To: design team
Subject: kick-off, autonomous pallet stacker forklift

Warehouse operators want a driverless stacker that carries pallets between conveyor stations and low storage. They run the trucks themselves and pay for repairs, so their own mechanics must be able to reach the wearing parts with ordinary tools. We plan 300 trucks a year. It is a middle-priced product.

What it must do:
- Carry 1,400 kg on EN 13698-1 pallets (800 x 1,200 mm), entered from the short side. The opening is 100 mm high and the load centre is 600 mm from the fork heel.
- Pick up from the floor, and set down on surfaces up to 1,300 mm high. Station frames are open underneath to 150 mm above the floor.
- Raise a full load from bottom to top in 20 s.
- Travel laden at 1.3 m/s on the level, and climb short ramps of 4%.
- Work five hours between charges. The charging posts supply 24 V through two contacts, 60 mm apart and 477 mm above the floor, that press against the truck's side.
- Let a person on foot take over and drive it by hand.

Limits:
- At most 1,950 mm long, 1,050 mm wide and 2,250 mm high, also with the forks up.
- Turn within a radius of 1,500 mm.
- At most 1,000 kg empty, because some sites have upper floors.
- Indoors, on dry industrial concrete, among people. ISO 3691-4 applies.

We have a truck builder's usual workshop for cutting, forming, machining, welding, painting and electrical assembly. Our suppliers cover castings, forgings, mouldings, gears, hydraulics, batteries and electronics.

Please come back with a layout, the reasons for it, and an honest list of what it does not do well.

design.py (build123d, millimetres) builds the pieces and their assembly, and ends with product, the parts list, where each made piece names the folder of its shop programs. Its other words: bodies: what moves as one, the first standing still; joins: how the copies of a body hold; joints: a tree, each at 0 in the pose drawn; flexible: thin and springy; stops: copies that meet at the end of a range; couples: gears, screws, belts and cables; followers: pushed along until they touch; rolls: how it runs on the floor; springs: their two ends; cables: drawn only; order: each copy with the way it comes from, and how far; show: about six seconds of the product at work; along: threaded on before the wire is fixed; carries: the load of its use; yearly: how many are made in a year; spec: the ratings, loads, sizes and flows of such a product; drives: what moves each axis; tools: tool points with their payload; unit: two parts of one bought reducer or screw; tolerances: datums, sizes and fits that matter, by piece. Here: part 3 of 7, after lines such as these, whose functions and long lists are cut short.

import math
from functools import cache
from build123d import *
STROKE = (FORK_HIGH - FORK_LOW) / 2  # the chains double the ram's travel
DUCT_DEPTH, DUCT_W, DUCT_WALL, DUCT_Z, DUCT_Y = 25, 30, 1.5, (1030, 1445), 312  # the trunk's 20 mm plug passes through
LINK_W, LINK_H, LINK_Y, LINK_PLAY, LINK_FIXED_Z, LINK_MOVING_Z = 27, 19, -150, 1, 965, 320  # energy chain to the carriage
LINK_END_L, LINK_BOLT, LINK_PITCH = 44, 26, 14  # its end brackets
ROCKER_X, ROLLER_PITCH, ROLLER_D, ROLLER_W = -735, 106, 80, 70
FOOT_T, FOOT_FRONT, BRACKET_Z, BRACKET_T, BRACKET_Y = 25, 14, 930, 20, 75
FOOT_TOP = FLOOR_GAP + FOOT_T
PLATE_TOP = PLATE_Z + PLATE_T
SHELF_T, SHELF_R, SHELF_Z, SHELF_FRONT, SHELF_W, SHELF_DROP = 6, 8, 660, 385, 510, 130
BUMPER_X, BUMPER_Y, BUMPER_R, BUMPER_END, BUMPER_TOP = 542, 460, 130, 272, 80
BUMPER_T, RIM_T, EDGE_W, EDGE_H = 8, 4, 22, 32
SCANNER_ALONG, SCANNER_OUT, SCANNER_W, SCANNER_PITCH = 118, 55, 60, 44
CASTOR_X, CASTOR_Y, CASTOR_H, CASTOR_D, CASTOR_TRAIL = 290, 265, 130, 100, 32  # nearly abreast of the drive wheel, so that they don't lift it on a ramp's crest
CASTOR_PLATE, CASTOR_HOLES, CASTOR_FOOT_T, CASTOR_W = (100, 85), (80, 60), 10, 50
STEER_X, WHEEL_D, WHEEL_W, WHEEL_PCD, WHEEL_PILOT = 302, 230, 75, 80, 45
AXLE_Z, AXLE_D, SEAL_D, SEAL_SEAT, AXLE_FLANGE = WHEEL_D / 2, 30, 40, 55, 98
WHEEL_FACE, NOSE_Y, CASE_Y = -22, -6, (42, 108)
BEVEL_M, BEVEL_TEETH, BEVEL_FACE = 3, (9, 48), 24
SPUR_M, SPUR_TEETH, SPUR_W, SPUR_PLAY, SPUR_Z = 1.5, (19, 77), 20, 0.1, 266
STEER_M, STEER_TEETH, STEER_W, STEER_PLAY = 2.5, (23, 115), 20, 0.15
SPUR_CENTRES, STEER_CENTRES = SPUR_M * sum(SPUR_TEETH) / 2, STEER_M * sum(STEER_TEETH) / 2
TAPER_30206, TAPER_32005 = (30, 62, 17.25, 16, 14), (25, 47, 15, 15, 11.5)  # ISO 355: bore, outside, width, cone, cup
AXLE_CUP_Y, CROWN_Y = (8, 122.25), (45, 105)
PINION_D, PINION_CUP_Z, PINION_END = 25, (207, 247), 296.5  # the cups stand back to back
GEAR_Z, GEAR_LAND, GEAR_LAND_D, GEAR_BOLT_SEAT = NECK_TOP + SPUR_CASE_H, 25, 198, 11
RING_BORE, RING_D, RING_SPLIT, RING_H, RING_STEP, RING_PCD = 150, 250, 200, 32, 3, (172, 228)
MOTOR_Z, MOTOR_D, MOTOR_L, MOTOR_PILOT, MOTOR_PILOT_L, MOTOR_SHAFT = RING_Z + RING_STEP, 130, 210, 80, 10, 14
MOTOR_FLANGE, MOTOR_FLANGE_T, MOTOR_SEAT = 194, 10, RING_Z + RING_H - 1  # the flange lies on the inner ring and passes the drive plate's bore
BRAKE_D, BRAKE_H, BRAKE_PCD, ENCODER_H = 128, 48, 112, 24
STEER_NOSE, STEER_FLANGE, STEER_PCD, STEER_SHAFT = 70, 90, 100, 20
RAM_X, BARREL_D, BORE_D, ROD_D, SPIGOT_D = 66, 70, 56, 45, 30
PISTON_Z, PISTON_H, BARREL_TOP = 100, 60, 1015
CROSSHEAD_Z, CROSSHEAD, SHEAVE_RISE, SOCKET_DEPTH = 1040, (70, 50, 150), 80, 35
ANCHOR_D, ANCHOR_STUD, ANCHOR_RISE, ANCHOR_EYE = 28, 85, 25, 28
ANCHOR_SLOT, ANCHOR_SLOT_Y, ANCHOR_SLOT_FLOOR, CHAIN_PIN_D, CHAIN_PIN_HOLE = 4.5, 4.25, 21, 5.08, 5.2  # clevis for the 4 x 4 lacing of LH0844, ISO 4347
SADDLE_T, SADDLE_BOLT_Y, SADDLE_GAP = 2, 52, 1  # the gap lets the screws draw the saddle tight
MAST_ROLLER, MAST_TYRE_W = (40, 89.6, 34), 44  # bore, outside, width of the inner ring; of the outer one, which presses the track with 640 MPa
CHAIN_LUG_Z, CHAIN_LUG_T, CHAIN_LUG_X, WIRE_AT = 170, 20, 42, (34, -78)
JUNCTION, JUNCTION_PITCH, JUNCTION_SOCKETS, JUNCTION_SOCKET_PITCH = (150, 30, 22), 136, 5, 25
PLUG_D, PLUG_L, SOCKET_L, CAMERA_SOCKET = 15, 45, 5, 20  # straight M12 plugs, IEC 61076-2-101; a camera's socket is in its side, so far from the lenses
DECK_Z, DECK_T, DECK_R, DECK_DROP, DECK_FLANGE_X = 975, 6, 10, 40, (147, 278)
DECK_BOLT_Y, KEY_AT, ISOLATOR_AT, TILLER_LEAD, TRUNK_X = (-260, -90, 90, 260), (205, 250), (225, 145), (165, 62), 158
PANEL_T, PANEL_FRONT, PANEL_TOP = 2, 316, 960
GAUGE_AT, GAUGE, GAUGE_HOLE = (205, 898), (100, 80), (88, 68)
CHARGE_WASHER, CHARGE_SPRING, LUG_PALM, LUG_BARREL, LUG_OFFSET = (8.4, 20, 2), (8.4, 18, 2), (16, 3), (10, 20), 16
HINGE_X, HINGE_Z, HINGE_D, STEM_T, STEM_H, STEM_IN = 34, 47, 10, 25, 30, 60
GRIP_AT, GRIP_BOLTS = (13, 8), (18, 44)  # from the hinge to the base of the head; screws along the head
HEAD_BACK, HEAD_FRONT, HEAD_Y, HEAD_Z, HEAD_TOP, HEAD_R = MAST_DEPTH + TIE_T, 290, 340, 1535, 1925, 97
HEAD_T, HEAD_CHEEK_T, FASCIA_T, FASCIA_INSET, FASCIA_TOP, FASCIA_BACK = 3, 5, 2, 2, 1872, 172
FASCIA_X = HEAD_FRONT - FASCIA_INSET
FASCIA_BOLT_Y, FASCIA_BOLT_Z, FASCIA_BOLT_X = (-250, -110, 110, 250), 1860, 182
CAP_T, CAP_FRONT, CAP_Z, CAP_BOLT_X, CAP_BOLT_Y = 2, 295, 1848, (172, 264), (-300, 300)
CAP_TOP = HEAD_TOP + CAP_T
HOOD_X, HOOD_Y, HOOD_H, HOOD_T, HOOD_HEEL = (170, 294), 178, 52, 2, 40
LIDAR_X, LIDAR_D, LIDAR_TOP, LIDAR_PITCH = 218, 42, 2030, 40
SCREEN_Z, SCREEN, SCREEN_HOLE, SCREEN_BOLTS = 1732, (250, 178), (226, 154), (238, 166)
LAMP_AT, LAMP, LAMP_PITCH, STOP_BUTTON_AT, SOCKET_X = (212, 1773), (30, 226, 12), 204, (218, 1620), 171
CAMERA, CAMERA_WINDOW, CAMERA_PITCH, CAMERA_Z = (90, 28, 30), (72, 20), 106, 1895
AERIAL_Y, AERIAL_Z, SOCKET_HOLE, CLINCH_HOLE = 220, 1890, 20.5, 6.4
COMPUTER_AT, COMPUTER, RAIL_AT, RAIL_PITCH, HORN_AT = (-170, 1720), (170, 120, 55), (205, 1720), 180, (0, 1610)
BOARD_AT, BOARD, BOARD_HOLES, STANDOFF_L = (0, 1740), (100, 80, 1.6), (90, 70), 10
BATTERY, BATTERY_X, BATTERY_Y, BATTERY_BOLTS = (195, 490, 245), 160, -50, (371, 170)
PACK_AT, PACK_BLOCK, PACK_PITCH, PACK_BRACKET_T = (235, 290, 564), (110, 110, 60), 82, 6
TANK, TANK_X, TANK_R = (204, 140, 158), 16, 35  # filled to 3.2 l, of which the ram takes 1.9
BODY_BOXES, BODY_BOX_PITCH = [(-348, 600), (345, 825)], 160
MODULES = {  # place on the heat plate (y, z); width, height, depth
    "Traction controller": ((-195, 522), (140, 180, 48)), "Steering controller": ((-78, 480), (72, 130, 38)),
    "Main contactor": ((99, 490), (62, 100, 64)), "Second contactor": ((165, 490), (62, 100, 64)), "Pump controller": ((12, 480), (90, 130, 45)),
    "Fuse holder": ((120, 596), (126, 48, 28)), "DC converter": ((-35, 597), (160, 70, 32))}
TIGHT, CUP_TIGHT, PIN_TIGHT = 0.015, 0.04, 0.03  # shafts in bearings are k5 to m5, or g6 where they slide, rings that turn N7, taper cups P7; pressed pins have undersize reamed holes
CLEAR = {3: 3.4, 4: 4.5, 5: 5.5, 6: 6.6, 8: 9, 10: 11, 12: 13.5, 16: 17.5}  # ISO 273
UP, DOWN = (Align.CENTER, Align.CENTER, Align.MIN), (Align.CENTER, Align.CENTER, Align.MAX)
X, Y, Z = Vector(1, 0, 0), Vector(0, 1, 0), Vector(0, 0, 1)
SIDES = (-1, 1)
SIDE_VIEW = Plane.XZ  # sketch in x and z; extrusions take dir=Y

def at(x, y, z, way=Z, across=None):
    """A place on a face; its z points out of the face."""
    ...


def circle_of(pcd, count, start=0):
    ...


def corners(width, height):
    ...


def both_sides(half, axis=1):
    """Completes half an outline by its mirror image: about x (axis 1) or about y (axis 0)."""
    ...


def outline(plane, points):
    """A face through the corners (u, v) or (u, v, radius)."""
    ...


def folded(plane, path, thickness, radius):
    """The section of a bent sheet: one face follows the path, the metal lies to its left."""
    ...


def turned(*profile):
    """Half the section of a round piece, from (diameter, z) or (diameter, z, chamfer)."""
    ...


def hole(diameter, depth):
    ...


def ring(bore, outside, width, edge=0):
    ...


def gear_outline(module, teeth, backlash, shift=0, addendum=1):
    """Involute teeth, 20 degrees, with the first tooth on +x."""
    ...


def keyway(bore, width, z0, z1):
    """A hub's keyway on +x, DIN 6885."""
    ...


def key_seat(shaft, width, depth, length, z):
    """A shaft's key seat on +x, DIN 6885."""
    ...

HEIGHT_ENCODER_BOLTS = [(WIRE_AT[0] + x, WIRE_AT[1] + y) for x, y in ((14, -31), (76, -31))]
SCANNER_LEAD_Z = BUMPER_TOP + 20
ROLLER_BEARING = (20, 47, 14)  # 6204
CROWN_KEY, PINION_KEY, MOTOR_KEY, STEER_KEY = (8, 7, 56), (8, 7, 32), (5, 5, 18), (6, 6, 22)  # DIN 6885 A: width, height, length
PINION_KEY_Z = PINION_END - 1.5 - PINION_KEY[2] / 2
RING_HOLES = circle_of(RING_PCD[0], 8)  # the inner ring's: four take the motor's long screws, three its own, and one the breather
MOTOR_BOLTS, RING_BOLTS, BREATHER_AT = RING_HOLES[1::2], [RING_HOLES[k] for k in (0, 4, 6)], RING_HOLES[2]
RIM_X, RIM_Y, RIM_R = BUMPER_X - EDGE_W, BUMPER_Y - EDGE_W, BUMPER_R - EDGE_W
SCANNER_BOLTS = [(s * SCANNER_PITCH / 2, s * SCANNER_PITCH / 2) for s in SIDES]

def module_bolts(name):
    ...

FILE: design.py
def make_head_cover():
    """Its origin is on the front face."""
    low, half = HEAD_Z + FASCIA_INSET, HEAD_Y - 1
    with BuildPart() as part:
        extrude(folded(SIDE_VIEW, [(FASCIA_BACK - FASCIA_X, low), (0, low), (0, FASCIA_TOP)], FASCIA_T, HEAD_R - FASCIA_INSET - FASCIA_T), amount=half, both=True)
        with BuildSketch(Plane.YZ):
            with Locations((0, SCREEN_Z)):
                RectangleRounded(SCREEN_HOLE[0] + 1, SCREEN_HOLE[1] + 1, 2)
                with Locations(corners(*SCREEN_BOLTS)):
                    Circle(CLEAR[4] / 2)
            with Locations([(y, FASCIA_BOLT_Z) for y in FASCIA_BOLT_Y]):
                Circle(6 / 2)
        extrude(amount=-FASCIA_T, mode=Mode.SUBTRACT)
        with Locations([at(FASCIA_BOLT_X - FASCIA_X, y, low, -Z) for y in FASCIA_BOLT_Y]):
            hole(6.5, FASCIA_T)
        with BuildSketch(Plane.XY.offset(low)):
            with Locations([(FASCIA_BACK - FASCIA_X, s * half) for s in SIDES]):
                RectangleRounded(32, 90, 5)  # room for the trunks' plugs
        extrude(amount=FASCIA_T, mode=Mode.SUBTRACT)
    return part.part


LIDAR_BOLTS = [(LIDAR_X + s * LIDAR_PITCH / 2, s * LIDAR_PITCH / 2) for s in SIDES]


def make_head_cap():
    with BuildPart() as part:
        extrude(folded(SIDE_VIEW, [(CAP_FRONT, CAP_Z - CAP_TOP), (CAP_FRONT, 0), (HEAD_BACK, 0)], CAP_T, CAP_T), amount=HEAD_Y + HEAD_CHEEK_T + 2, both=True)
        with Locations([(x, y) for x in CAP_BOLT_X for y in CAP_BOLT_Y]):
            hole(6.5, CAP_T)
        with Locations(LIDAR_BOLTS):
            hole(CLEAR[5], CAP_T)
        with Locations((LIDAR_X, 0)):
            hole(22, CAP_T)
        with BuildSketch(Plane.YZ.offset(CAP_FRONT)):
            with Locations((0, CAMERA_Z - CAP_TOP)):
                RectangleRounded(CAMERA_WINDOW[0] + 8, CAMERA_WINDOW[1] + 8, 6)
            with Locations([(y, FASCIA_BOLT_Z - CAP_TOP) for y in FASCIA_BOLT_Y]):
                Circle(11 / 2)  # the cover's screws come out here, so that the scanner stays set
        extrude(amount=-CAP_T, mode=Mode.SUBTRACT)
    return part.part


def make_sensor_hood():
    """Covers the navigation scanner's body; its sides rake up toward the mast."""
    back, front, relief = HOOD_X[0], HOOD_X[1] - 3, 3 * HOOD_T
    with BuildPart() as part:
        extrude(folded(Plane.YZ.offset(back), [(HOOD_Y, 0), (HOOD_Y, HOOD_H), (-HOOD_Y, HOOD_H), (-HOOD_Y, 0)], HOOD_T, HOOD_T), amount=front - relief - back)
        extrude(outline(SIDE_VIEW, [(back, 0), (back + 2 * HOOD_HEEL, 0), (back, HOOD_HEEL - 4)]), amount=HOOD_Y, both=True, mode=Mode.SUBTRACT)
        extrude(folded(SIDE_VIEW, [(front, 0), (front, HOOD_H), (back, HOOD_H)], HOOD_T, HOOD_T), amount=HOOD_Y - relief, both=True)
        with BuildSketch(Plane.XY.offset(HOOD_H)):
            SlotCenterPoint((back, 0), (LIDAR_X, 0), LIDAR_D + 4)
        extrude(amount=-HOOD_T, mode=Mode.SUBTRACT)
    return part.part


def make_io_board():
    with BuildPart() as part:
        with BuildSketch():
            Rectangle(*BOARD[:2])
            with Locations(corners(*BOARD_HOLES)):
                Circle(3.2 / 2, mode=Mode.SUBTRACT)
        extrude(amount=BOARD[2])
    return part.part


# ---------------------------------------------------------------- standard parts

HEADS = {  # head across, head height, key
    "ISO4762": {3: (5.5, 3, 2.5), 4: (7, 4, 3), 5: (8.5, 5, 4), 6: (10, 6, 5), 8: (13, 8, 6), 10: (16, 10, 8)},
    "ISO7380": {4: (7.6, 2.2, 2.5), 5: (9.5, 2.75, 3), 6: (10.5, 3.3, 4)},
    "ISO4017": {6: (10, 4, 0), 8: (13, 5.3, 0), 10: (16, 6.4, 0), 12: (18, 7.5, 0)},
    "ISO10642": {6: (13.44, 3.72, 4)}, "ISO4026": {5: (5, 0, 2.5), 8: (8, 0, 4)}}
NUTS = {"ISO4032 M16": (24, 14.8), "ISO4035 M16": (24, 8), "ISO4032 M8": (13, 6.8), "ISO10511 M5": (8, 4.7)}  # across flats, height


def hexagon(across, height, z=0, mode=Mode.ADD):
    with BuildSketch(Plane.XY.offset(z)) as section:
        RegularPolygon(across / 2, 6, major_radius=False)
    extrude(section.sketch, amount=height, mode=mode)


@cache
def make_screw(standard, size, length):
    across, high, key = HEADS[standard][size]
    head = {"ISO4762": [(size, 0), (across, 0), (across, high, 0.1 * high), (0, high)],
            "ISO7380": [(size, 0), (across, 0), (across, 0.15 * high), (0.9 * across, 0.4 * high), (0.68 * across, 0.78 * high), (0.45 * across, high), (0, high)],
            "ISO10642": [(size, -high), (across, 0), (0, 0)]}.get(standard, [(size, 0), (0, 0)])
    with BuildPart() as part:
        revolve(turned((0, -length), (size, -length, min(0.12 * size, 0.6)), *head), Axis.Z)
        if standard == "ISO4017":
            hexagon(across, high)
        else:
            hexagon(key, -0.55 * (high or size), high if standard in ("ISO4762", "ISO7380") else 0, Mode.SUBTRACT)
    return part.part


@cache
def make_nut(name):
    across, height = NUTS[name]
    with BuildPart() as part:
        hexagon(across, height)
        if "10511" in name:
            Cylinder(3.6, 6.2, align=UP)
        Cylinder(int(name.split("M")[1]) / 2, 2 * height, align=UP, mode=Mode.SUBTRACT)
    return part.part


@cache
def make_dowel(diameter, length):
    with BuildPart() as part:
        revolve(turned((0, 0), (diameter, 0, 0.1 * diameter), (diameter, length, 0.1 * diameter), (0, length)), Axis.Z)
    return part.part


def make_spring_pin(diameter, length):
    with BuildPart() as part:
        add(ring(0.6 * diameter, diameter, length, 0.1 * diameter))
        Box(0.12 * diameter, diameter, length, align=(Align.CENTER, Align.MAX, Align.MIN), mode=Mode.SUBTRACT)
    return part.part


def make_wave_washer(bore, outside, thickness, height, waves=3):
    """At its free height."""
    rise, count = (height - thickness) / 2, 12 * waves
    rims = [Edge.make_spline([Vector(x, y, rise * math.cos(2 * math.pi * waves * k / count) - thickness / 2) for k, (x, y) in enumerate(circle_of(d, count))], periodic=True) for d in (bore, outside)]
    with BuildPart() as part:
        add(Solid.extrude(Face.make_surface_from_curves(*rims), Z * thickness))
    return part.part


CHAIN_CLIP = (4, 9, 0.7)  # DIN 6799: groove, outside, thickness
CHAIN_CLIP_Z = -ANCHOR_D - 0.3


def make_chain_pin():
    groove, _, thickness = CHAIN_CLIP
    far, end = CHAIN_CLIP_Z - thickness - 0.05, CHAIN_CLIP_Z - 3
    with BuildPart() as part:
        revolve(turned((0, end), (CHAIN_PIN_D, end, 0.5), (CHAIN_PIN_D, far), (groove, far), (groove, CHAIN_CLIP_Z), (CHAIN_PIN_D, CHAIN_CLIP_Z), (CHAIN_PIN_D, 0), (8, 0), (8, 2, 0.5), (0, 2)), Axis.Z)
    return part.part


def make_e_clip(groove, outside, thickness):
    with BuildPart() as part:
        add(ring(groove, outside, thickness))
        Box(outside, 0.8 * groove, thickness, align=(Align.MIN, Align.CENTER, Align.MIN), mode=Mode.SUBTRACT)
    return part.part


def make_clinch_nut():
    with BuildPart() as part:
        revolve(turned((5, -0.9), (CLINCH_HOLE, -0.9), (CLINCH_HOLE, 0), (8.7, 0), (8.7, 2), (5, 2)), Axis.Z)
    return part.part


def make_screw_plug():
    """M10 x 1, DIN 908."""
    with BuildPart() as part:
        revolve(turned((0, -8), (10, -8, 0.6), (10, 0), (14, 0), (14, 3, 0.3), (0, 3)), Axis.Z)
        hexagon(5, -5, 3, Mode.SUBTRACT)
    return part.part


def make_breather():
    """On a standpipe; the filter in its cap is left solid."""
    with BuildPart() as part:
        revolve(turned((4, -8), (8, -8, 0.5), (8, 58), (4, 58)), Axis.Z)
        hexagon(13, 12, 58)
    return part.part


def make_key(width, height, length):
    with BuildPart() as part:
        with BuildSketch(Plane((0, 0, 0), x_dir=Z, z_dir=X)):
            SlotOverall(length, width)
        extrude(amount=height)
    return part.part


SHAFT_CIRCLIPS = {  # DIN 471: thickness, lug, width opposite the gap, plier hole, lug width, groove, gap
    14: (1, 3.5, 2.1, 1.7, 3.4, 13.4, 3.3), 20: (1.2, 4, 2.6, 2, 4, 19, 3.6), 25: (1.2, 4.4, 3, 2, 4, 23.9, 4.2), 30: (1.5, 5, 3.5, 2, 4, 28.6, 4.2), 40: (1.75, 6, 4.4, 2.5, 5, 37.5, 5.6),
    50: (2, 6.9, 5.1, 2.5, 5, 47, 6.3)}


def make_shaft_circlip(size):
    thickness, lug, back, eye, wide, groove, gap = SHAFT_CIRCLIPS[size]
    inner, across = groove / 2, gap / 2 + wide / 2
    with BuildPart() as part:
        with BuildSketch() as section:
            with Locations((0, 0.2 * back)):
                Circle(inner + 0.8 * back)
            with Locations([(s * across, -0.6 * inner) for s in SIDES]):
                Rectangle(wide, inner + lug, align=(Align.CENTER, Align.MAX))
            Circle(inner + lug, mode=Mode.INTERSECT)
            Circle(inner, mode=Mode.SUBTRACT)
            Rectangle(gap, inner + 2 * lug, align=(Align.CENTER, Align.MAX), mode=Mode.SUBTRACT)
            fillet(section.vertices(), 0.15 * back)
            with Locations([(s * across, -math.sqrt((inner + lug - eye) ** 2 - across**2)) for s in SIDES]):
                Circle(eye / 2, mode=Mode.SUBTRACT)
        extrude(amount=thickness)
    return part.part


def make_bore_circlip(thickness=2, lug=7.3, back=5.5, eye=2.5, groove=65, gap=8.1):
    """DIN 472, 62 x 2."""
    outer = groove / 2
    reach, across = outer - lug + eye, gap / 2 + eye
    turn = math.asin(across / reach)
    with BuildPart() as part:
        with BuildSketch() as section:
            Circle(outer + back)
            with Locations((0, -0.2 * back)):
                Circle(outer - 0.8 * back, mode=Mode.SUBTRACT)
            with Locations(Rot(0, 0, math.degrees(turn)) * Pos(-gap / 4, -outer)):
                Rectangle(2 * eye + gap / 2, 2 * lug)
            mirror(about=Plane.YZ)
            Circle(outer, mode=Mode.INTERSECT)
            Rectangle(gap, 2 * outer, align=(Align.CENTER, Align.MAX), mode=Mode.SUBTRACT)
            fillet(section.vertices(), 0.2 * back)
            with Locations([(s * across, -reach * math.cos(turn)) for s in SIDES]):
                Circle(eye / 2, mode=Mode.SUBTRACT)
        extrude(amount=thickness)
    return part.part


def make_inner_ring(bore, outside, width):
    return ring(bore, bore + 0.32 * (outside - bore), width)


def make_outer_ring(bore, outside, width):
    """With its balls, cage and seals."""
    return ring(bore + 0.32 * (outside - bore) + 0.1, outside, width, 0.3)


def make_mast_roller():
    """The crowned outer ring, wider than the inner one; the crown is left out."""
    bore, outside, width = MAST_ROLLER
    over, split = (MAST_TYRE_W - width) / 2, bore + 0.32 * (outside - bore) + 0.1
    with BuildPart() as part:
        revolve(turned((split, 0), (72, 0), (72, -over), (outside, -over, 0.5), (outside, width + over, 0.5), (72, width + over), (72, width), (split, width)), Axis.Z)
    return part.part


TAPER_ROLLERS = {  # by bore: roller, count, raceway's angle, rollers' lean, apex, from there to a roller's middle
    25: (5.2, 19, 15.996, 13.995, -65.17, 74.429), 30: (7.5, 16, 13.856, 11.927, -100.123, 111.295)}


def make_taper_cup(bore, outside, width, cone, cup):
    _, _, angle, _, apex, _ = TAPER_ROLLERS[bore]
    slope = math.tan(math.radians(angle))
    with BuildPart() as part:
        Cylinder(outside / 2, cup, align=UP)
        fillet(part.edges().filter_by(GeomType.CIRCLE).sort_by(Axis.Z)[0], 1)
        Cone(0.04 - apex * slope, 0.04 + (cup - apex) * slope, cup, align=UP, mode=Mode.SUBTRACT)
    return part.part


def make_taper_cone(bore, outside, width, cone, cup):
    """With its rollers and cage."""
    roller, count, angle, lean, apex, reach = TAPER_ROLLERS[bore]
    half = math.radians(angle - lean)
    slope, length, low, high = math.tan(math.radians(lean) - half), 0.68 * cone, width - 0.87 * cone, width - 0.19 * cone
    r_low, r_high = ((z - apex) * slope + 0.05 for z in (low, high))
    cage, flare = (bore + outside) / 4 + 0.2 * roller, 0.41 * cone * math.tan(math.radians(lean))
    with BuildPart() as part:
        with Locations((0, 0, (low + high) / 2)):
            Cone(cage - flare, cage + flare, 0.82 * cone)
            Cone(cage - flare - 0.12 * roller, cage + flare - 0.12 * roller, 0.82 * cone, mode=Mode.SUBTRACT)
        with Locations([Rot(0, 0, 360 * k / count) * Pos(0, 0, apex) * Rot(0, lean, 0) * Pos(0, 0, reach) for k in range(count)]):
            Cone((reach - length / 2) * math.tan(half), (reach + length / 2) * math.tan(half), length)
        revolve(outline(Plane.XZ, [(bore / 2, width - cone), (r_low + 0.12 * roller, width - cone), (r_low + 0.12 * roller, low), (r_low, low), (r_high, high), (r_high + 0.35 * roller, high),
                                   (r_high + 0.35 * roller, width), (bore / 2, width, 1)]), Axis.Z)
    return part.part


def make_o_ring(bore, cord):
    with BuildPart() as part:
        Torus((bore + cord) / 2, cord / 2)
    return part.part


def make_flanged_bush(bore, outside, flange, thickness, length):
    with BuildPart() as part:
        revolve(turned((bore, thickness), (flange, thickness), (flange, 0), (outside, 0), (outside, thickness - length, 0.5), (bore, thickness - length)), Axis.Z)
    return part.part


def make_grommet(bore, seat, wall):
    with BuildPart() as part:
        revolve(turned((bore, 2), (seat + 5, 2, 1), (seat + 5, 0), (seat, 0), (seat, -wall), (seat + 3, -wall), (seat + 3, -wall - 2, 1), (bore, -wall - 2)), Axis.Z)
    return part.part


def make_slot_grommet(length, width, wall):
    with BuildPart() as part:
        for lip, low, high in ((5, 0, 2), (0, -wall, 0), (3, -wall - 2, -wall)):
            with BuildSketch(Plane.XY.offset(low)):
                SlotOverall(length + lip, width + lip)
                SlotOverall(length - 5, width - 5, mode=Mode.SUBTRACT)
            extrude(amount=high - low)
    return part.part


def make_duct_grommet():
    with BuildPart() as part:
        for inset, amount in ((0, 3), (DUCT_WALL, -10)):
            with BuildSketch():
                RectangleRounded(DUCT_DEPTH - 2 * inset, DUCT_W - 2 * inset, 2 * DUCT_WALL - inset)
                Circle(12 / 2, mode=Mode.SUBTRACT)
            extrude(amount=amount)
    return part.part


# ---------------------------------------------------------------- bought units: wheels and drive

def make_load_roller():
    half, seat = ROLLER_W / 2, ROLLER_W / 2 - ROLLER_BEARING[2]
    with BuildPart() as part:
        revolve(turned(*both_sides([(40, seat), (ROLLER_BEARING[1] - TIGHT, seat), (ROLLER_BEARING[1] - TIGHT, half), (ROLLER_D, half, 2)])), Axis.Z)
    return part.part


def make_castor_plate():
    with BuildPart() as part:
        with BuildSketch():
            RectangleRounded(*CASTOR_PLATE, 8)
            with Locations(corners(*CASTOR_HOLES)):
                Circle(CLEAR[8] / 2, mode=Mode.SUBTRACT)
        extrude(amount=-5)
        revolve(turned((0, -5), (72, -5), (72, -14), (20, -14), (20, -20.2), (30, -20.2), (30, -24), (0, -24)), Axis.Z)
    return part.part


CASTOR_AXLE = (CASTOR_TRAIL, 0, CASTOR_D / 2 - CASTOR_H)


def make_castor_wheel():
    half = CASTOR_W / 2
    with BuildPart() as part:
        revolve(turned(*both_sides([(12.1, half + 1.3), (32, half + 1.3), (32, half - 6), (72, half - 6), (76, half), (CASTOR_D, half, 3)])), Axis.Z)
    return part.part


def make_castor_fork():
    (x, _, z), leg = CASTOR_AXLE, CASTOR_W / 2 + 4
    with BuildPart() as part:
        revolve(turned((20.1, -14.05), (80, -14.05), (80, -20), (20.1, -20)), Axis.Z)
        for s in SIDES:
            extrude(outline(SIDE_VIEW.offset(s * leg), [(-24, -20), (24, -20), (x + 22, z - 15, 14), (x - 16, z - 15, 14)]), amount=2.5, both=True)
        with Locations(at(x, 0, z, Y)):
            Cylinder(6, 2 * leg + 14)
        with Locations([at(x, s * (leg + 2.5), z, s * Y) for s in SIDES]):
            Cylinder(10, 7, align=UP)
    return part.part


def make_drive_wheel():
    """The iron centre; z = 0 is the middle of the tread."""
    half, rim = WHEEL_W / 2, WHEEL_D - 36
    with BuildPart() as part:
        revolve(turned((WHEEL_PILOT, WHEEL_FACE), (rim - 18, WHEEL_FACE, 5), (rim - 18, half), (rim, half), (rim, -half), (rim - 18, -half), (rim - 26, WHEEL_FACE - 10), (WHEEL_PILOT, WHEEL_FACE - 10)), Axis.Z)
        with Locations([(x, y, WHEEL_FACE) for x, y in circle_of(WHEEL_PCD, 5)]):
            hole(CLEAR[10], 10)
    return part.part


def make_drive_tyre():
    with BuildPart() as part:
        revolve(turned(*both_sides([(WHEEL_D - 36, WHEEL_W / 2), (WHEEL_D, WHEEL_W / 2, 4)])), Axis.Z)
    return part.part


CROWN_R, BEVEL_PINION_R = BEVEL_M * BEVEL_TEETH[1] / 2, BEVEL_M * BEVEL_TEETH[0] / 2
TOE = 1 - BEVEL_FACE / CROWN_R

def make_crown_wheel():
    """z = 0 is the apex of the cones."""
    hub, back = (y - SPUR_CENTRES for y in CROWN_Y)
    tip, root, half, flank = BEVEL_PINION_R - 0.45 * BEVEL_M, BEVEL_PINION_R + 1.65 * BEVEL_M, 0.42 * BEVEL_M, math.tan(math.radians(20))
    tooth = [(half - (BEVEL_PINION_R - tip) * flank, tip), (half + (root + 1 - BEVEL_PINION_R) * flank, root + 1)]
    with BuildPart() as one:
        loft([outline(Plane.YZ.offset(CROWN_R * k), [(u * k, v * k) for u, v in both_sides(tooth, 0)]) for k in (TOE, 1)])
    with BuildPart() as part:
        revolve(turned((AXLE_D, hub), (46, hub), (46, 14), (2 * CROWN_R * TOE - 1, 14), (2 * CROWN_R * TOE - 1, root * TOE), (2 * CROWN_R + 1, root), (2 * CROWN_R + 1, 26, 1), (46, 26), (46, back), (AXLE_D, back)), Axis.Z)
        with PolarLocations(0, BEVEL_TEETH[1], 180 / BEVEL_TEETH[1]):
            add(one.part)
        keyway(AXLE_D, CROWN_KEY[0], hub, back)
    return part.part


def make_bevel_pinion():
    """z = 0 is the apex of the cones."""
    heel, end = gear_outline(BEVEL_M, BEVEL_TEETH[0], 0.2, 0.4, 0.85), PINION_END - AXLE_Z
    shoulder, root = PINION_CUP_Z[0] - TAPER_32005[2] - AXLE_Z, 2 * (BEVEL_PINION_R - BEVEL_M)
    with BuildPart() as part:
        loft([Pos(0, 0, CROWN_R * TOE) * heel.scale(TOE), Pos(0, 0, CROWN_R) * heel], ruled=True)
        revolve(turned((0, CROWN_R), (root, CROWN_R), (root + 2, CROWN_R + 0.6), (32, CROWN_R + 3), (32, shoulder), (PINION_D + TIGHT, shoulder), (PINION_D + TIGHT, end, 0.8), (0, end)), Axis.Z)
        key_seat(PINION_D, PINION_KEY[0], 4, PINION_KEY[2], PINION_KEY_Z - AXLE_Z)
        with Locations((0, 0, end)):
            hole(10, 24)
    return part.part


RING_RACE = (RING_H + RING_STEP) / 2


def make_slewing_inner():
    with BuildPart() as part:
        revolve(turned((RING_BORE, 0, 0.5), (RING_SPLIT - 0.1, 0), (RING_SPLIT - 0.1, RING_RACE - 6), (RING_SPLIT + 11.9, RING_RACE), (RING_SPLIT - 0.1, RING_RACE + 6), (RING_SPLIT - 0.1, RING_H - 1), (RING_BORE, RING_H - 1, 0.5)), Axis.Z)
        with Locations([(x, y, RING_H) for x, y in RING_HOLES]):
            hole(14, 10)
            hole(CLEAR[8], RING_H)
    return part.part


def make_slewing_outer():
    top = RING_STEP + RING_H
    with BuildPart() as part:
        revolve(turned((RING_SPLIT, RING_STEP), (RING_D - 0.05, RING_STEP, 0.5), (RING_D - 0.05, top, 0.5), (RING_SPLIT, top), (RING_SPLIT, RING_RACE + 6), (RING_SPLIT + 12, RING_RACE), (RING_SPLIT, RING_RACE - 6)), Axis.Z)
        with Locations([(x, y, top) for x, y in circle_of(RING_PCD[1], 8, 22.5)]):
            hole(10, RING_H)
    return part.part


ROTOR_D, ROTOR_Z, BRAKE_BORE = 70, (45, 155), 20
MOTOR_POSTS, MOTOR_POST_Z = (-16, 0, 16), 170


def make_traction_stator():
    """With its end shields, bearings and shaft seal; z = 0 is the mouth of the bore that its pilot enters."""
    shaft, pilot, groove, seat = BRAKE_BORE + 0.1, MOTOR_PILOT - 0.04, MOTOR_PILOT - 4, MOTOR_SEAT - MOTOR_Z
    top = seat + MOTOR_FLANGE_T
    with BuildPart() as part:
        revolve(turned((shaft, -MOTOR_PILOT_L), (pilot, -MOTOR_PILOT_L, 1), (pilot, -7), (groove, -7), (groove, -4), (pilot, -4), (pilot, 1), (MOTOR_D, 1, 2), (MOTOR_D, seat), (MOTOR_FLANGE, seat, 1), (MOTOR_FLANGE, top, 1),
                       (MOTOR_D - 6, top), (MOTOR_D - 6, MOTOR_L - 55), (MOTOR_D, MOTOR_L - 55), (MOTOR_D, MOTOR_L, 1), (shaft, MOTOR_L),
                       (shaft, ROTOR_Z[1] + 0.2), (ROTOR_D + 0.8, ROTOR_Z[1] + 0.2), (ROTOR_D + 0.8, ROTOR_Z[0] - 0.2), (shaft, ROTOR_Z[0] - 0.2)), Axis.Z)
        with Locations((MOTOR_D / 2 - 6, 0, MOTOR_POST_Z)):
            Box(12, 50, 22)
        with Locations([at(MOTOR_D / 2, y, MOTOR_POST_Z, X) for y in MOTOR_POSTS]):
            Cylinder(4, 6, align=UP)  # U, V, W
        with Locations([(x, y, top) for x, y in MOTOR_BOLTS]):
            hole(CLEAR[8], MOTOR_FLANGE_T)
        with Locations((*BREATHER_AT, top)):
            hole(17, MOTOR_FLANGE_T)
        with Locations([at(x, y, MOTOR_L) for x, y in circle_of(BRAKE_PCD, 3, 60)]):
            hole(6, 16)
    return part.part


PINION_SEAT = SPUR_Z - 1 - MOTOR_Z


def make_traction_rotor():
    top, groove = MOTOR_L + BRAKE_H + ENCODER_H - 6, 13.4
    with BuildPart() as part:
        revolve(turned((0, PINION_SEAT - 3), (MOTOR_SHAFT, PINION_SEAT - 3, 0.5), (MOTOR_SHAFT, PINION_SEAT - 1.1), (groove, PINION_SEAT - 1.1), (groove, PINION_SEAT), (MOTOR_SHAFT, PINION_SEAT), (MOTOR_SHAFT, PINION_SEAT + SPUR_W + 2),
                       (BRAKE_BORE, PINION_SEAT + SPUR_W + 2), (BRAKE_BORE, ROTOR_Z[0]), (ROTOR_D, ROTOR_Z[0]), (ROTOR_D, ROTOR_Z[1]), (BRAKE_BORE, ROTOR_Z[1]), (BRAKE_BORE, MOTOR_L + 30), (12, MOTOR_L + 30), (12, top, 1), (0, top)), Axis.Z)
        key_seat(MOTOR_SHAFT, MOTOR_KEY[0], 3, MOTOR_KEY[2], PINION_SEAT + SPUR_W / 2 + 1)
        key_seat(BRAKE_BORE, STEER_KEY[0], 3.5, STEER_KEY[2], MOTOR_L + 12)
    return part.part


def make_brake_body():
    with BuildPart() as part:
        revolve(turned((98, 0), (BRAKE_D, 0), (BRAKE_D, 9), (BRAKE_D - 6, 9), (BRAKE_D - 6, 17), (BRAKE_D, 17), (BRAKE_D, BRAKE_H, 2), (36, BRAKE_H), (36, 9.2), (98, 9.2)), Axis.Z)
        with Locations([(x, y, BRAKE_H) for x, y in circle_of(BRAKE_PCD, 3, 60)]):
            hole(CLEAR[6], BRAKE_H)
        with Locations([(x, y, BRAKE_H) for x, y in circle_of(74, 2, 90)]):
            hole(4, 10)
    return part.part


def make_brake_disc():
    with BuildPart() as part:
        revolve(turned((BRAKE_BORE, 0.1), (96, 0.1), (96, 9.1), (34, 9.1), (34, 24), (BRAKE_BORE, 24)), Axis.Z)
        keyway(BRAKE_BORE, STEER_KEY[0], 0, 24)
    return part.part


def make_motor_encoder():
    with BuildPart() as part:
        revolve(turned((13, 0), (84, 0), (84, 3), (58, 3), (58, ENCODER_H, 2), (0, ENCODER_H), (0, ENCODER_H - 4), (13, ENCODER_H - 4)), Axis.Z)
        with Locations(circle_of(74, 2, 90)):
            Cylinder(CLEAR[4] / 2, 3, align=UP, mode=Mode.SUBTRACT)
        with Locations(at(27, 0, 13, X)):
            Cylinder(6, 12, align=UP)
    return part.part


STEER_PINION_Z = GEAR_Z - 2
STEER_SEAT, STEER_MOTOR_H = STEER_PINION_Z - PLATE_TOP, 235


def make_steering_motor():
    """z = 0 is the flange; the nose holds the output bearings."""
    nose = STEER_SEAT + STEER_W + 8
    with BuildPart() as part:
        revolve(turned((25.1, nose), (STEER_NOSE - 0.04, nose, 1), (STEER_NOSE - 0.04, 0), (80, 0), (80, 95), (0, 95), (0, 30.2), (50.2, 30.2), (50.2, 9.8), (25.1, 9.8)), Axis.Z)
        with BuildSketch():
            RectangleRounded(STEER_FLANGE, STEER_FLANGE, 8)
            Circle(30, mode=Mode.SUBTRACT)
            with Locations(circle_of(STEER_PCD, 4, 45)):
                Circle(CLEAR[8] / 2, mode=Mode.SUBTRACT)
        extrude(amount=10)
        with BuildSketch(Plane.XY.offset(95)):
            RectangleRounded(60, 60, 8)
        extrude(amount=STEER_MOTOR_H - 95)
        with Locations([at(-30, 0, z, -X) for z in (185, 218)]):
            Cylinder(8, 10, align=UP)  # power and encoder sockets
    return part.part


def make_steering_output():
    seat, groove = STEER_SEAT, 19
    with BuildPart() as part:
        revolve(turned((0, seat - 4), (STEER_SHAFT, seat - 4, 0.8), (STEER_SHAFT, seat - 1.3), (groove, seat - 1.3), (groove, seat), (STEER_SHAFT, seat), (STEER_SHAFT, seat + STEER_W + 4), (25, seat + STEER_W + 4), (25, 10), (50, 10), (50, 30), (0, 30)), Axis.Z)
        key_seat(STEER_SHAFT, STEER_KEY[0], 3.5, STEER_KEY[2], seat + STEER_W / 2 + 2)
    return part.part


def make_barrel_sensor(size, length, nose=0):
    """A threaded barrel with its plug; the face that senses is at z = -nose."""
    with BuildPart() as part:
        revolve(turned((0, -nose), (size, -nose, 0.5), (size, length - nose), (size - 2, length - nose), (size - 2, length - nose + 10), (0, length - nose + 10)), Axis.Z)
    return part.part


# ---------------------------------------------------------------- bought units: hydraulics

PORT_Z = 72


def make_cylinder_barrel():
    gland = PISTON_Z + PISTON_H + STROKE
    with BuildPart() as part:
        revolve(turned((0, FOOT_TOP - 18), (SPIGOT_D, FOOT_TOP - 18, 1.5), (SPIGOT_D, FOOT_TOP), (BARREL_D, FOOT_TOP, 1), (BARREL_D, BARREL_TOP, 3), (ROD_D + 0.1, BARREL_TOP), (ROD_D + 0.1, gland), (BORE_D, gland), (BORE_D, PISTON_Z), (0, PISTON_Z)), Axis.Z)
        with Locations(at(0, BARREL_D / 2 - 4, PORT_Z, Y)):
            Cylinder(13, 24, align=UP)  # G3/8 port with the hose-burst valve, ISO 1179
    return part.part


def make_cylinder_rod():
    top = CROSSHEAD_Z + SOCKET_DEPTH - 2
    with BuildPart() as part:
        revolve(turned((0, PISTON_Z), (BORE_D - 0.1, PISTON_Z, 1), (BORE_D - 0.1, PISTON_Z + PISTON_H), (ROD_D, PISTON_Z + PISTON_H), (ROD_D, CROSSHEAD_Z, 1), (SPIGOT_D - 0.1, CROSSHEAD_Z), (SPIGOT_D - 0.1, top, 1.5), (0, top)), Axis.Z)
    return part.part


def make_cylinder_saddle():
    radius = BARREL_D / 2
    with BuildPart() as part:
        with BuildSketch():
            Circle(radius + SADDLE_T)
            Rectangle(2 * SADDLE_T, 2 * SADDLE_BOLT_Y + 20)
            Circle(radius, mode=Mode.SUBTRACT)
            split(bisect_by=Plane.YZ, keep=Keep.BOTTOM)
        extrude(amount=BRACKET_T)
        with Locations([at(-SADDLE_T, s * SADDLE_BOLT_Y, BRACKET_T / 2, -X) for s in SIDES]):
            hole(CLEAR[6], SADDLE_T)
    return part.part


PUMP_MOTOR_H, TANK_NECK, PUMP_BOLTS = 195, 92, corners(96, 96)
HOLDING_VALVE, HOLDING_VALVE_Y, HOLDING_COIL = (34, 30, 34), -34, (74, 40)  # on the G3/8 port, ISO 1179; its coil's x and height
PACK_THREADS = [at(-PACK_BLOCK[0] / 2, s * PACK_PITCH / 2, 18, -X) for s in SIDES]


def make_pack_manifold():
    """With gear pump, check, relief and lowering valves and pressure transmitter, and a holding valve in line with the hose; z = 0 is its underside."""
    length, width, height = PACK_BLOCK
    with BuildPart() as part:
        Box(length, width, height, align=UP)
        Cylinder(TANK_NECK / 2, 16, align=DOWN)
        with Locations(at(length / 2, 25, height / 2, X)):
            Cylinder(18, 40, align=UP)  # coil of the lowering valve
        with Locations((length / 2, HOLDING_VALVE_Y, height / 2)):
            Box(*HOLDING_VALVE, align=(Align.MIN, Align.CENTER, Align.CENTER))
        with Locations((HOLDING_COIL[0], HOLDING_VALVE_Y, (height + HOLDING_VALVE[2]) / 2)):
            Cylinder(18, HOLDING_COIL[1], align=UP)  # unfed, it lets oil up to the ram, but none back
        with Locations(PACK_THREADS):
            hole(10, 20)
        with Locations([(x, y, height) for x, y in PUMP_BOLTS]):
            hole(6, 14)
    return part.part


def make_pack_tank():
    with BuildPart() as part:
        with Locations((TANK_X, 0, -18)):
            Box(*TANK, align=DOWN)
        fillet(part.edges().filter_by(Axis.Z), TANK_R)
        fillet(part.edges().group_by(Axis.Z)[0], 10)
        Cylinder(TANK_NECK / 2 + 4, 18, align=DOWN)
        hole(TANK_NECK, 18)
        with Locations((TANK_X + TANK[0] / 2 - 22, -4, -18)):
            Cylinder(13, 12, align=UP)  # the filler stands on top, above the oil
            with Locations((0, 0, 12)):
                Cylinder(16, 14, align=UP)  # its breather cap
    return part.part


def make_tank_clip():
    with BuildPart() as part:
        add(ring(TANK_NECK + 8, TANK_NECK + 9.6, 12))
        with Locations((TANK_NECK / 2 + 4, 0)):
            Box(10, 24, 12, align=(Align.MIN, Align.CENTER, Align.MIN))
    return part.part


def make_pack_motor():
    with BuildPart() as part:
        revolve(turned((0, 0), (104, 0), (104, 12), (112, 12), (112, PUMP_MOTOR_H, 6), (0, PUMP_MOTOR_H)), Axis.Z)
        with BuildSketch():
            RectangleRounded(*PACK_BLOCK[:2], 7)
            with Locations(PUMP_BOLTS):
                Circle(CLEAR[6] / 2, mode=Mode.SUBTRACT)
        extrude(amount=10)
        with Locations([(s * 25, -25, PUMP_MOTOR_H) for s in SIDES]):
            Cylinder(5, 14, align=UP)
    return part.part


# ---------------------------------------------------------------- bought units: electrics

BATTERY_PLUG, CHARGE_PLUG = ((65, 135), (70, 108, 34)), ((150, 120), (40, 60, 26))  # place on the battery's end, and size
ISOLATOR_SEAT = (ISOLATOR_AT[0] - BATTERY_X, ISOLATOR_AT[1] - BATTERY_Y, BATTERY[2])


def make_battery():
    depth, width, height = BATTERY
    with BuildPart() as part:
        Box(depth, width, height, align=(Align.MIN, Align.CENTER, Align.MIN))
        fillet(part.edges().filter_by(Axis.Z), 6)
        with Locations([(depth, s * BATTERY_BOLTS[1]) for s in SIDES]):
            Box(28, 40, 4, align=(Align.MIN, Align.CENTER, Align.MIN))
        with Locations([(BATTERY_BOLTS[0] - BATTERY_X, s * BATTERY_BOLTS[1], 4) for s in SIDES]):
            hole(7.5, 4)
        for (x, z), size in (BATTERY_PLUG, CHARGE_PLUG):  # keyed plugs: 350 A with CAN pins, and the charge port's
            with Locations(at(x, -width / 2, z, -Y)):
                Box(*size, align=UP)
        with Locations(ISOLATOR_SEAT):
            Cylinder(20, 4, align=UP)
            with Locations((0, 0, 4)):
                Box(7, 7, 14, align=DOWN, mode=Mode.SUBTRACT)
        with Locations([(depth, s * 130, 150) for s in SIDES]):
            Box(40, 110, 26, mode=Mode.SUBTRACT)  # grips
    return part.part


def make_cable_lug():
    """Its barrel stands square to the palm, on +x, clear of a socket spanner."""
    (width, thickness), (barrel, length) = LUG_PALM, LUG_BARREL
    with BuildPart() as part:
        with BuildSketch():
            SlotCenterPoint((LUG_OFFSET / 2, 0), (0, 0), width)
            Circle(CHARGE_WASHER[0] / 2, mode=Mode.SUBTRACT)
        extrude(amount=thickness)
        with Locations((LUG_OFFSET, 0)):
            Cylinder(barrel / 2, length, align=UP)
    return part.part


def make_isolator_key():
    """Reaches down through the deck: a quarter turn cuts the battery off, and then it pulls out."""
    top = DECK_Z + 8 - SHELF_Z - BATTERY[2]
    with BuildPart() as part:
        extrude(outline(SIDE_VIEW, both_sides([(20, top, 3), (20, top + 16, 6)], 0)), amount=5, both=True)
        revolve(turned((0, 4), (10, 4), (10, top), (0, top)), Axis.Z)
        with Locations((0, 0, 4)):
            Box(7, 7, 13, align=DOWN)
    return part.part


def module_posts(name):
    width, height, _ = MODULES[name][1]
    count = {"Traction controller": 5, "Pump controller": 3, "Fuse holder": 4}.get(name, 2)
    return [((k - (count - 1) / 2) * min((width - 24) / (count - 1), 60), 0 if name == "Fuse holder" else height / 2 - 28) for k in range(count)]


def make_module(name):
    """A power module on its base plate, with its terminal posts and a signal socket."""
    width, height, depth = MODULES[name][1]
    with BuildPart() as part:
        with BuildSketch():
            RectangleRounded(width, height, 4)
            with Locations(module_bolts(name)):
                Circle(CLEAR[5] / 2, mode=Mode.SUBTRACT)
        extrude(amount=6)
        with BuildSketch():
            RectangleRounded(*((width - 28, height - 2) if name == "Fuse holder" else (width - 2, height - 28)), 4)
        extrude(amount=depth)
        with Locations([(u, v, 6) for u, v in module_posts(name)]):
            Cylinder(5, depth + 2, align=UP)
        if name != "Fuse holder":
            with Locations((0, 28 - height / 2, depth)):
                Box(min(40, width - 20), 14, 8, align=UP)
    return part.part


def make_height_encoder():
    """Its origin is under the wire's outlet."""
    with BuildPart() as part:
        with Locations((38, 0)):
            Box(76, 36, 72, align=UP)
        with Locations((45, -29)):
            Box(82, 22, 4, align=UP)
        Cylinder(6, 76, align=UP)
        with Locations(at(45, -18, 42, -Y)):
            Cylinder(18, 26, align=UP)
        with Locations([(x - WIRE_AT[0], y - WIRE_AT[1], 4) for x, y in HEIGHT_ENCODER_BOLTS]):
            hole(CLEAR[5], 4)
    return part.part


def make_floor_scanner():
    with BuildPart() as part:
        Box(SCANNER_W, SCANNER_W, 42, align=UP)
        fillet(part.edges().filter_by(Axis.Z), 8)
        with Locations(at(-SCANNER_W / 2, 0, SCANNER_LEAD_Z - BUMPER_TOP, -X)):
            Cylinder(6, 8, align=UP)
        with Locations([at(x, y, 0, -Z) for x, y in SCANNER_BOLTS]):
            hole(5, 12)
    return part.part


def make_scanner_window():
    with BuildPart() as part:
        revolve(turned((0, 42), (50, 42), (58, 80), (58, 90, 2), (0, 90)), Axis.Z)
    return part.part


def make_navigation_scanner():
    with BuildPart() as part:
        Box(60, 60, HOOD_H - 6, align=UP)
        fillet(part.edges().filter_by(Axis.Z), 8)
        revolve(turned((0, 0), (LIDAR_D, 0), (LIDAR_D, LIDAR_TOP - CAP_TOP, 6), (0, LIDAR_TOP - CAP_TOP)), Axis.Z)
        with Locations(at(0, 0, 0, -Z)):
            hole(16, 14)  # its socket
        with Locations([at(x - LIDAR_X, y, 0, -Z) for x, y in LIDAR_BOLTS]):
            hole(5, 12)
    return part.part


CAMERA_SEAT = at(0, CAMERA[1] / 2, CAMERA_SOCKET, Y)


def make_camera():
    """z = 0 is the face with the lenses, which looks to -z."""
    with BuildPart() as part:
        with BuildSketch():
            RectangleRounded(*CAMERA[:2], 6)
        extrude(amount=CAMERA[2])
        with BuildSketch():
            SlotCenterToCenter(CAMERA_PITCH, 14)
            with Locations([(s * CAMERA_PITCH / 2, 0) for s in SIDES]):
                Circle(CLEAR[5] / 2, mode=Mode.SUBTRACT)
        extrude(amount=5)
        with GridLocations(24, 1, 3, 1):
            Cylinder(6, 2, align=DOWN)
        with Locations(CAMERA_SEAT):
            Cylinder(6, SOCKET_L, align=UP)
    return part.part


def make_cable_plug():
    """Moulded on to its cable; z = 0 is the face of its coupling nut."""
    with BuildPart() as part:
        revolve(turned((12, 0), (PLUG_D, 0, 0.5), (PLUG_D, 14, 0.5), (PLUG_D - 2, 14), (PLUG_D - 2, PLUG_L - 13), (8, PLUG_L), (0, PLUG_L), (0, SOCKET_L + 1), (12, SOCKET_L + 1)), Axis.Z)
    return part.part


SOCKET_ROWS, END_SOCKET = 22, (15, 13)  # the pitch of a box's rows; an end socket's offset and height


def make_flanged_box(size, holes, bolt, sockets=0, rows=1, pitch=20):
    """A cased unit with two mounting ears; its sockets stand in rows on its face."""
    width, height, depth = size
    with BuildPart() as part:
        with BuildSketch():
            RectangleRounded(width, height, 3)
            with Locations(holes):
                Circle(CLEAR[bolt] / 2, mode=Mode.SUBTRACT)
        extrude(amount=4)
        with BuildSketch():
            RectangleRounded(width - 28, height, 3)
        extrude(amount=depth)
        if sockets:
            with Locations((0, 0, depth)), GridLocations(pitch, SOCKET_ROWS, sockets, rows):
                Cylinder(6, SOCKET_L, align=UP)
    return part.part


JUNCTION_SEATS = [Pos((k - (JUNCTION_SOCKETS - 1) / 2) * JUNCTION_SOCKET_PITCH, 0, JUNCTION[2]) for k in range(JUNCTION_SOCKETS)]


def make_fork_junction_box():
    return make_flanged_box(JUNCTION, [(s * JUNCTION_PITCH / 2, 0) for s in SIDES], 5, JUNCTION_SOCKETS, pitch=JUNCTION_SOCKET_PITCH)


def make_body_junction_box():
    with BuildPart() as part:
        add(make_flanged_box((BODY_BOX_PITCH + 14, 50, 22), [(s * BODY_BOX_PITCH / 2, 0) for s in SIDES], 5, 7, 2))
        with Locations([at(BODY_BOX_PITCH / 2 - 7, s * END_SOCKET[0], END_SOCKET[1], X) for s in SIDES]):
            Cylinder(8, 10, align=UP)  # M16, for a trunk
    return part.part


def make_chain_end():
    """The energy chain's end bracket: a fork for the last link, and a comb that the cables are tied to."""
    with BuildPart() as part:
        with BuildSketch():
            Rectangle(LINK_END_L, LINK_W, align=(Align.MIN, Align.CENTER))
            with Locations([(LINK_BOLT, s * LINK_PITCH / 2) for s in SIDES]):
                Circle(CLEAR[4] / 2, mode=Mode.SUBTRACT)
            with Locations((LINK_END_L, 0)), GridLocations(1, 7, 1, 3):
                Rectangle(16, 2.5, mode=Mode.SUBTRACT)
        extrude(amount=3)
        with Locations([(0, s * (LINK_W / 2 - 1.5)) for s in SIDES]):
            Box(18, 3, LINK_H + LINK_PLAY, align=(Align.MIN, Align.CENTER, Align.MIN))
    return part.part


def make_computer():
    with BuildPart() as part:
        add(make_flanged_box(COMPUTER, corners(COMPUTER[0] - 14, COMPUTER[1] - 14), 5))
        with Locations((0, 0, COMPUTER[2])), GridLocations(10, 1, 13, 1):
            Box(5, COMPUTER[1], 10, align=DOWN, mode=Mode.SUBTRACT)
        with Locations((0, -COMPUTER[1] / 2, 24)), GridLocations(24, 1, 5, 1):
            Box(16, 8, 14)
    return part.part


def make_mounting_rail():
    """35 x 7.5, EN 60715."""
    with BuildPart() as part:
        extrude(outline(Plane.YZ, both_sides([(13.5, 0), (13.5, 6.5), (17.5, 6.5), (17.5, 7.5), (12.5, 7.5), (12.5, 1)], 0)), amount=RAIL_PITCH / 2 + 10, both=True)
        with Locations([(s * RAIL_PITCH / 2, 0, 1) for s in SIDES]):
            hole(CLEAR[5], 1)
    return part.part


def make_rail_unit(width):
    """Its spring clip grips the mounting rail."""
    with BuildPart() as part:
        extrude(outline(Plane.YZ, both_sides([(17.5, 7.5), (17.5, 6.5), (16.5, 6.5), (16.5, 3), (48, 3), (48, 55), (30, 55), (30, 80)], 0)), amount=width / 2, both=True)
    return part.part


def make_screen_case():
    with BuildPart() as part:
        with BuildSketch():
            RectangleRounded(*SCREEN, 6)
        extrude(amount=7)
        chamfer(part.edges().group_by(Axis.Z)[-1], 1.5)
        with BuildSketch():
            RectangleRounded(*SCREEN_HOLE, 3)
        extrude(amount=-34)
        with Locations((0, 4, 7)):
            Box(SCREEN[0] - 41, SCREEN[1] - 49, 2, align=DOWN, mode=Mode.SUBTRACT)
        with Locations([at(x, y, 0, -Z) for x, y in corners(*SCREEN_BOLTS)]):
            hole(4, 6.5)
    return part.part


def make_screen_glass():
    with BuildPart() as part:
        with Locations((0, 4, 5)):
            Box(SCREEN[0] - 44, SCREEN[1] - 52, 1.5, align=UP)
    return part.part


def make_status_lamp():
    with BuildPart() as part:
        with BuildSketch():
            RectangleRounded(*LAMP[:2], 8)
        extrude(amount=LAMP[2])
        fillet(part.edges().group_by(Axis.Z)[-1], 5)
        with Locations([(0, s * LAMP_PITCH / 2, LAMP[2]) for s in SIDES]):
            hole(8.5, LAMP[2] - 7)
            hole(CLEAR[4], LAMP[2])
    return part.part


def make_switch_body(panel=DECK_T):
    """The body of a 22 mm panel switch, IEC 60947-5-1."""
    with BuildPart() as part:
        revolve(turned((0, -panel - 10), (22, -panel - 10), (22, 0), (30, 0), (30, 9, 1.5), (0, 9)), Axis.Z)
    return part.part


def make_switch_contacts(panel=DECK_T):
    """The collar that clamps behind the panel, with two contact blocks."""
    with BuildPart() as part:
        with Locations((0, 0, -panel)):
            Box(30, 40, 42, align=DOWN)
            hole(22, 10)
    return part.part


def make_stop_body():
    with BuildPart() as part:
        revolve(outline(Plane.XZ, [(0, -13), (11, -13), (11, 0), (14.75, 0), (14.75, 11, 1.2), (9.17, 11), (9.17, 5), (0, 5)]), Axis.Z)
    return part.part


def make_stop_head():
    with BuildPart() as part:
        revolve(outline(Plane.XZ, [(0, 10.2), (9.02, 10.2), (9.02, 20), (20, 20, 1.5), (20, 39, 9.5), (0, 39)]), Axis.Z)
        with BuildSketch(Plane.XY.offset(39)):  # arrows that show the way to turn
            for angle in (0, 120, 240):
                SlotArc(CenterArc((0, 0), 7.6, angle, 60), 1.4)
                with Locations(Rot(0, 0, angle) * Pos(7.6, 0) * Rot(0, 0, 30)):
                    RegularPolygon(2.8, 3)
        extrude(amount=-0.7, mode=Mode.SUBTRACT)
    return part.part


def make_stop_nut():
    with BuildPart() as part:
        with BuildSketch(Plane.XY.offset(-8)):
            Circle(29 / 2)
            with PolarLocations(29 / 2, 12):
                Circle(1.45, mode=Mode.SUBTRACT)
            Circle(11, mode=Mode.SUBTRACT)
        extrude(amount=6)
    return part.part


def make_stop_contacts():
    with BuildPart() as part:
        with BuildSketch(Plane.XY.offset(-13)):
            RectangleRounded(29.5, 29.5, 2)
        extrude(amount=-6)
        with Locations((0, 0, -19)), GridLocations(10, 0, 2, 1):
            Box(9.7, 38, 28, align=DOWN)
        with Locations((0, 0, -39)), GridLocations(10, 38, 2, 2):
            Box(4.5, 12, 4.5, mode=Mode.SUBTRACT)
        with Locations((0, 0, -47)), GridLocations(10, 28, 2, 2):
            Cylinder(3.25, 6, mode=Mode.SUBTRACT)
            with Locations((0, 0, 2.2)):
                Cylinder(2.75, 2.4)
            with Locations((0, 0, 1)):
                Box(5.5, 1, 1.6, mode=Mode.SUBTRACT)
    return part.part


def make_switch_key():
    with BuildPart() as part:
        with Locations((0, 0, 9)):
            Box(22, 4, 18, align=UP)
        fillet(part.edges().filter_by(Axis.Y).group_by(Axis.Z)[-1], 7)
    return part.part


def make_gauge_case():
    with BuildPart() as part:
        with BuildSketch():
            RectangleRounded(*GAUGE, 4)
        extrude(amount=4)
        with BuildSketch():
            RectangleRounded(*GAUGE_HOLE, 2)
        extrude(amount=-28)
        with Locations((0, 0, 4)):
            Box(GAUGE[0] - 14, GAUGE[1] - 12, 1.5, align=DOWN, mode=Mode.SUBTRACT)
        for s in SIDES:
            extrude(outline(SIDE_VIEW, [(s * (GAUGE_HOLE[0] / 2 + u), z) for u, z in ((0, -PANEL_T - 0.05), (0.9, -PANEL_T - 0.05), (0, -12))]), amount=6, both=True)
    return part.part


def make_gauge_glass():
    with BuildPart() as part:
        with Locations((0, 0, 2.5)):
            Box(GAUGE[0] - 14, GAUGE[1] - 12, 1.2, align=UP)
    return part.part


def make_aerial():
    with BuildPart() as part:
        revolve(outline(Plane.XZ, [(0, -14), (6, -14), (6, 0), (23, 0), (23, 15, 8), (0, 15)]), Axis.Z)
    return part.part


def make_panel_nut(size, across, height):
    with BuildPart() as part:
        hexagon(across, height)
        Cylinder(size / 2, height, align=UP, mode=Mode.SUBTRACT)
    return part.part


def make_trunk_socket():
    """A panel socket with the trunk's plug screwed on."""
    with BuildPart() as part:
        hexagon(24, 5)
        revolve(turned((0, -14), (16, -14), (16, -10), (20, -10), (20, 22), (14, 30), (0, 30)), Axis.Z)
    return part.part


def make_standoff():
    with BuildPart() as part:
        hexagon(5.5, STANDOFF_L)
        Cylinder(1.5, 5, align=DOWN)
        with Locations((0, 0, STANDOFF_L)):
            hole(3, 7)
    return part.part


def make_safety_edge():
    path = both_sides([(BUMPER_END, -BUMPER_Y), (BUMPER_X, -BUMPER_Y)])
    with BuildPart() as part:
        extrude(folded(Plane.XY, path, EDGE_W, RIM_R), amount=-EDGE_H)
        outer = [edge for edge in part.edges() if edge.length > 100 and abs(edge.tangent_at(0).Z) < 0.1 and (edge.center().X > RIM_X + 1 or abs(edge.center().Y) > RIM_Y + 1 or edge.geom_type == GeomType.CIRCLE and edge.radius > RIM_R + 1)]
        fillet(outer, 9)
    return part.part


# ---------------------------------------------------------------- bought unit: tiller head (x runs along it, from its base)

GRIP_W, GRIP_L, GRIP_SPAN, GRIP_D, THROTTLE_X = 84, 166, 168, 28, 138


def grip_shell(low, high):
    """The head's housing between two heights."""
    with BuildPart() as part:
        sections = []
        for x, width, under, over in ((0, 60, -26, 22), (60, 76, -44, 32), (GRIP_L, GRIP_W, -42, 42)):
            sections.append(outline(Plane.YZ.offset(x), [(s * width / 2, z, 14) for s, z in ((1, under), (1, over), (-1, over), (-1, under))]))
        loft(sections, ruled=True)
        Box(STEM_IN + 0.5, STEM_T + 1.5, STEM_H, align=(Align.MIN, Align.CENTER, Align.CENTER), mode=Mode.SUBTRACT)
        with Locations([at(x, 0, -50, -Z) for x in GRIP_BOLTS]):
            hole(15, 50 - STEM_H / 2 - 8)
            hole(CLEAR[8], 50)
        with Locations((0, 0, low)):
            Box(2 * GRIP_L, 2 * GRIP_W, high - low, align=UP, mode=Mode.INTERSECT)
    return part.part


def make_tiller_head():
    with BuildPart() as loop:
        with BuildLine(Plane.XY.offset(8)) as path:
            FilletPolyline((35, 20), (45, GRIP_SPAN - GRIP_D / 2), (THROTTLE_X, GRIP_SPAN - GRIP_D / 2), (THROTTLE_X, 20), radius=40)
        with BuildSketch(Plane(path.wire() @ 0, z_dir=path.wire() % 0)):
            Circle(GRIP_D / 2)
        sweep()
    with BuildPart() as part:
        add(grip_shell(-8, 60))
        add(loop.part)
        add(mirror(loop.part, Plane.XZ, mode=Mode.PRIVATE))
    return part.part


def make_tiller_underside():
    return grip_shell(-60, -8)


def make_belly_button():
    with BuildPart() as part:
        extrude(outline(SIDE_VIEW, [(GRIP_L, -36), (GRIP_L + 56, -36, 28), (GRIP_L + 56, 42, 34), (GRIP_L, 42)]), amount=GRIP_W / 2, both=True)
        fillet([edge for edge in part.edges() if abs(edge.center().Y) > 1 and edge.center().X > GRIP_L + 1], 10)
    return part.part
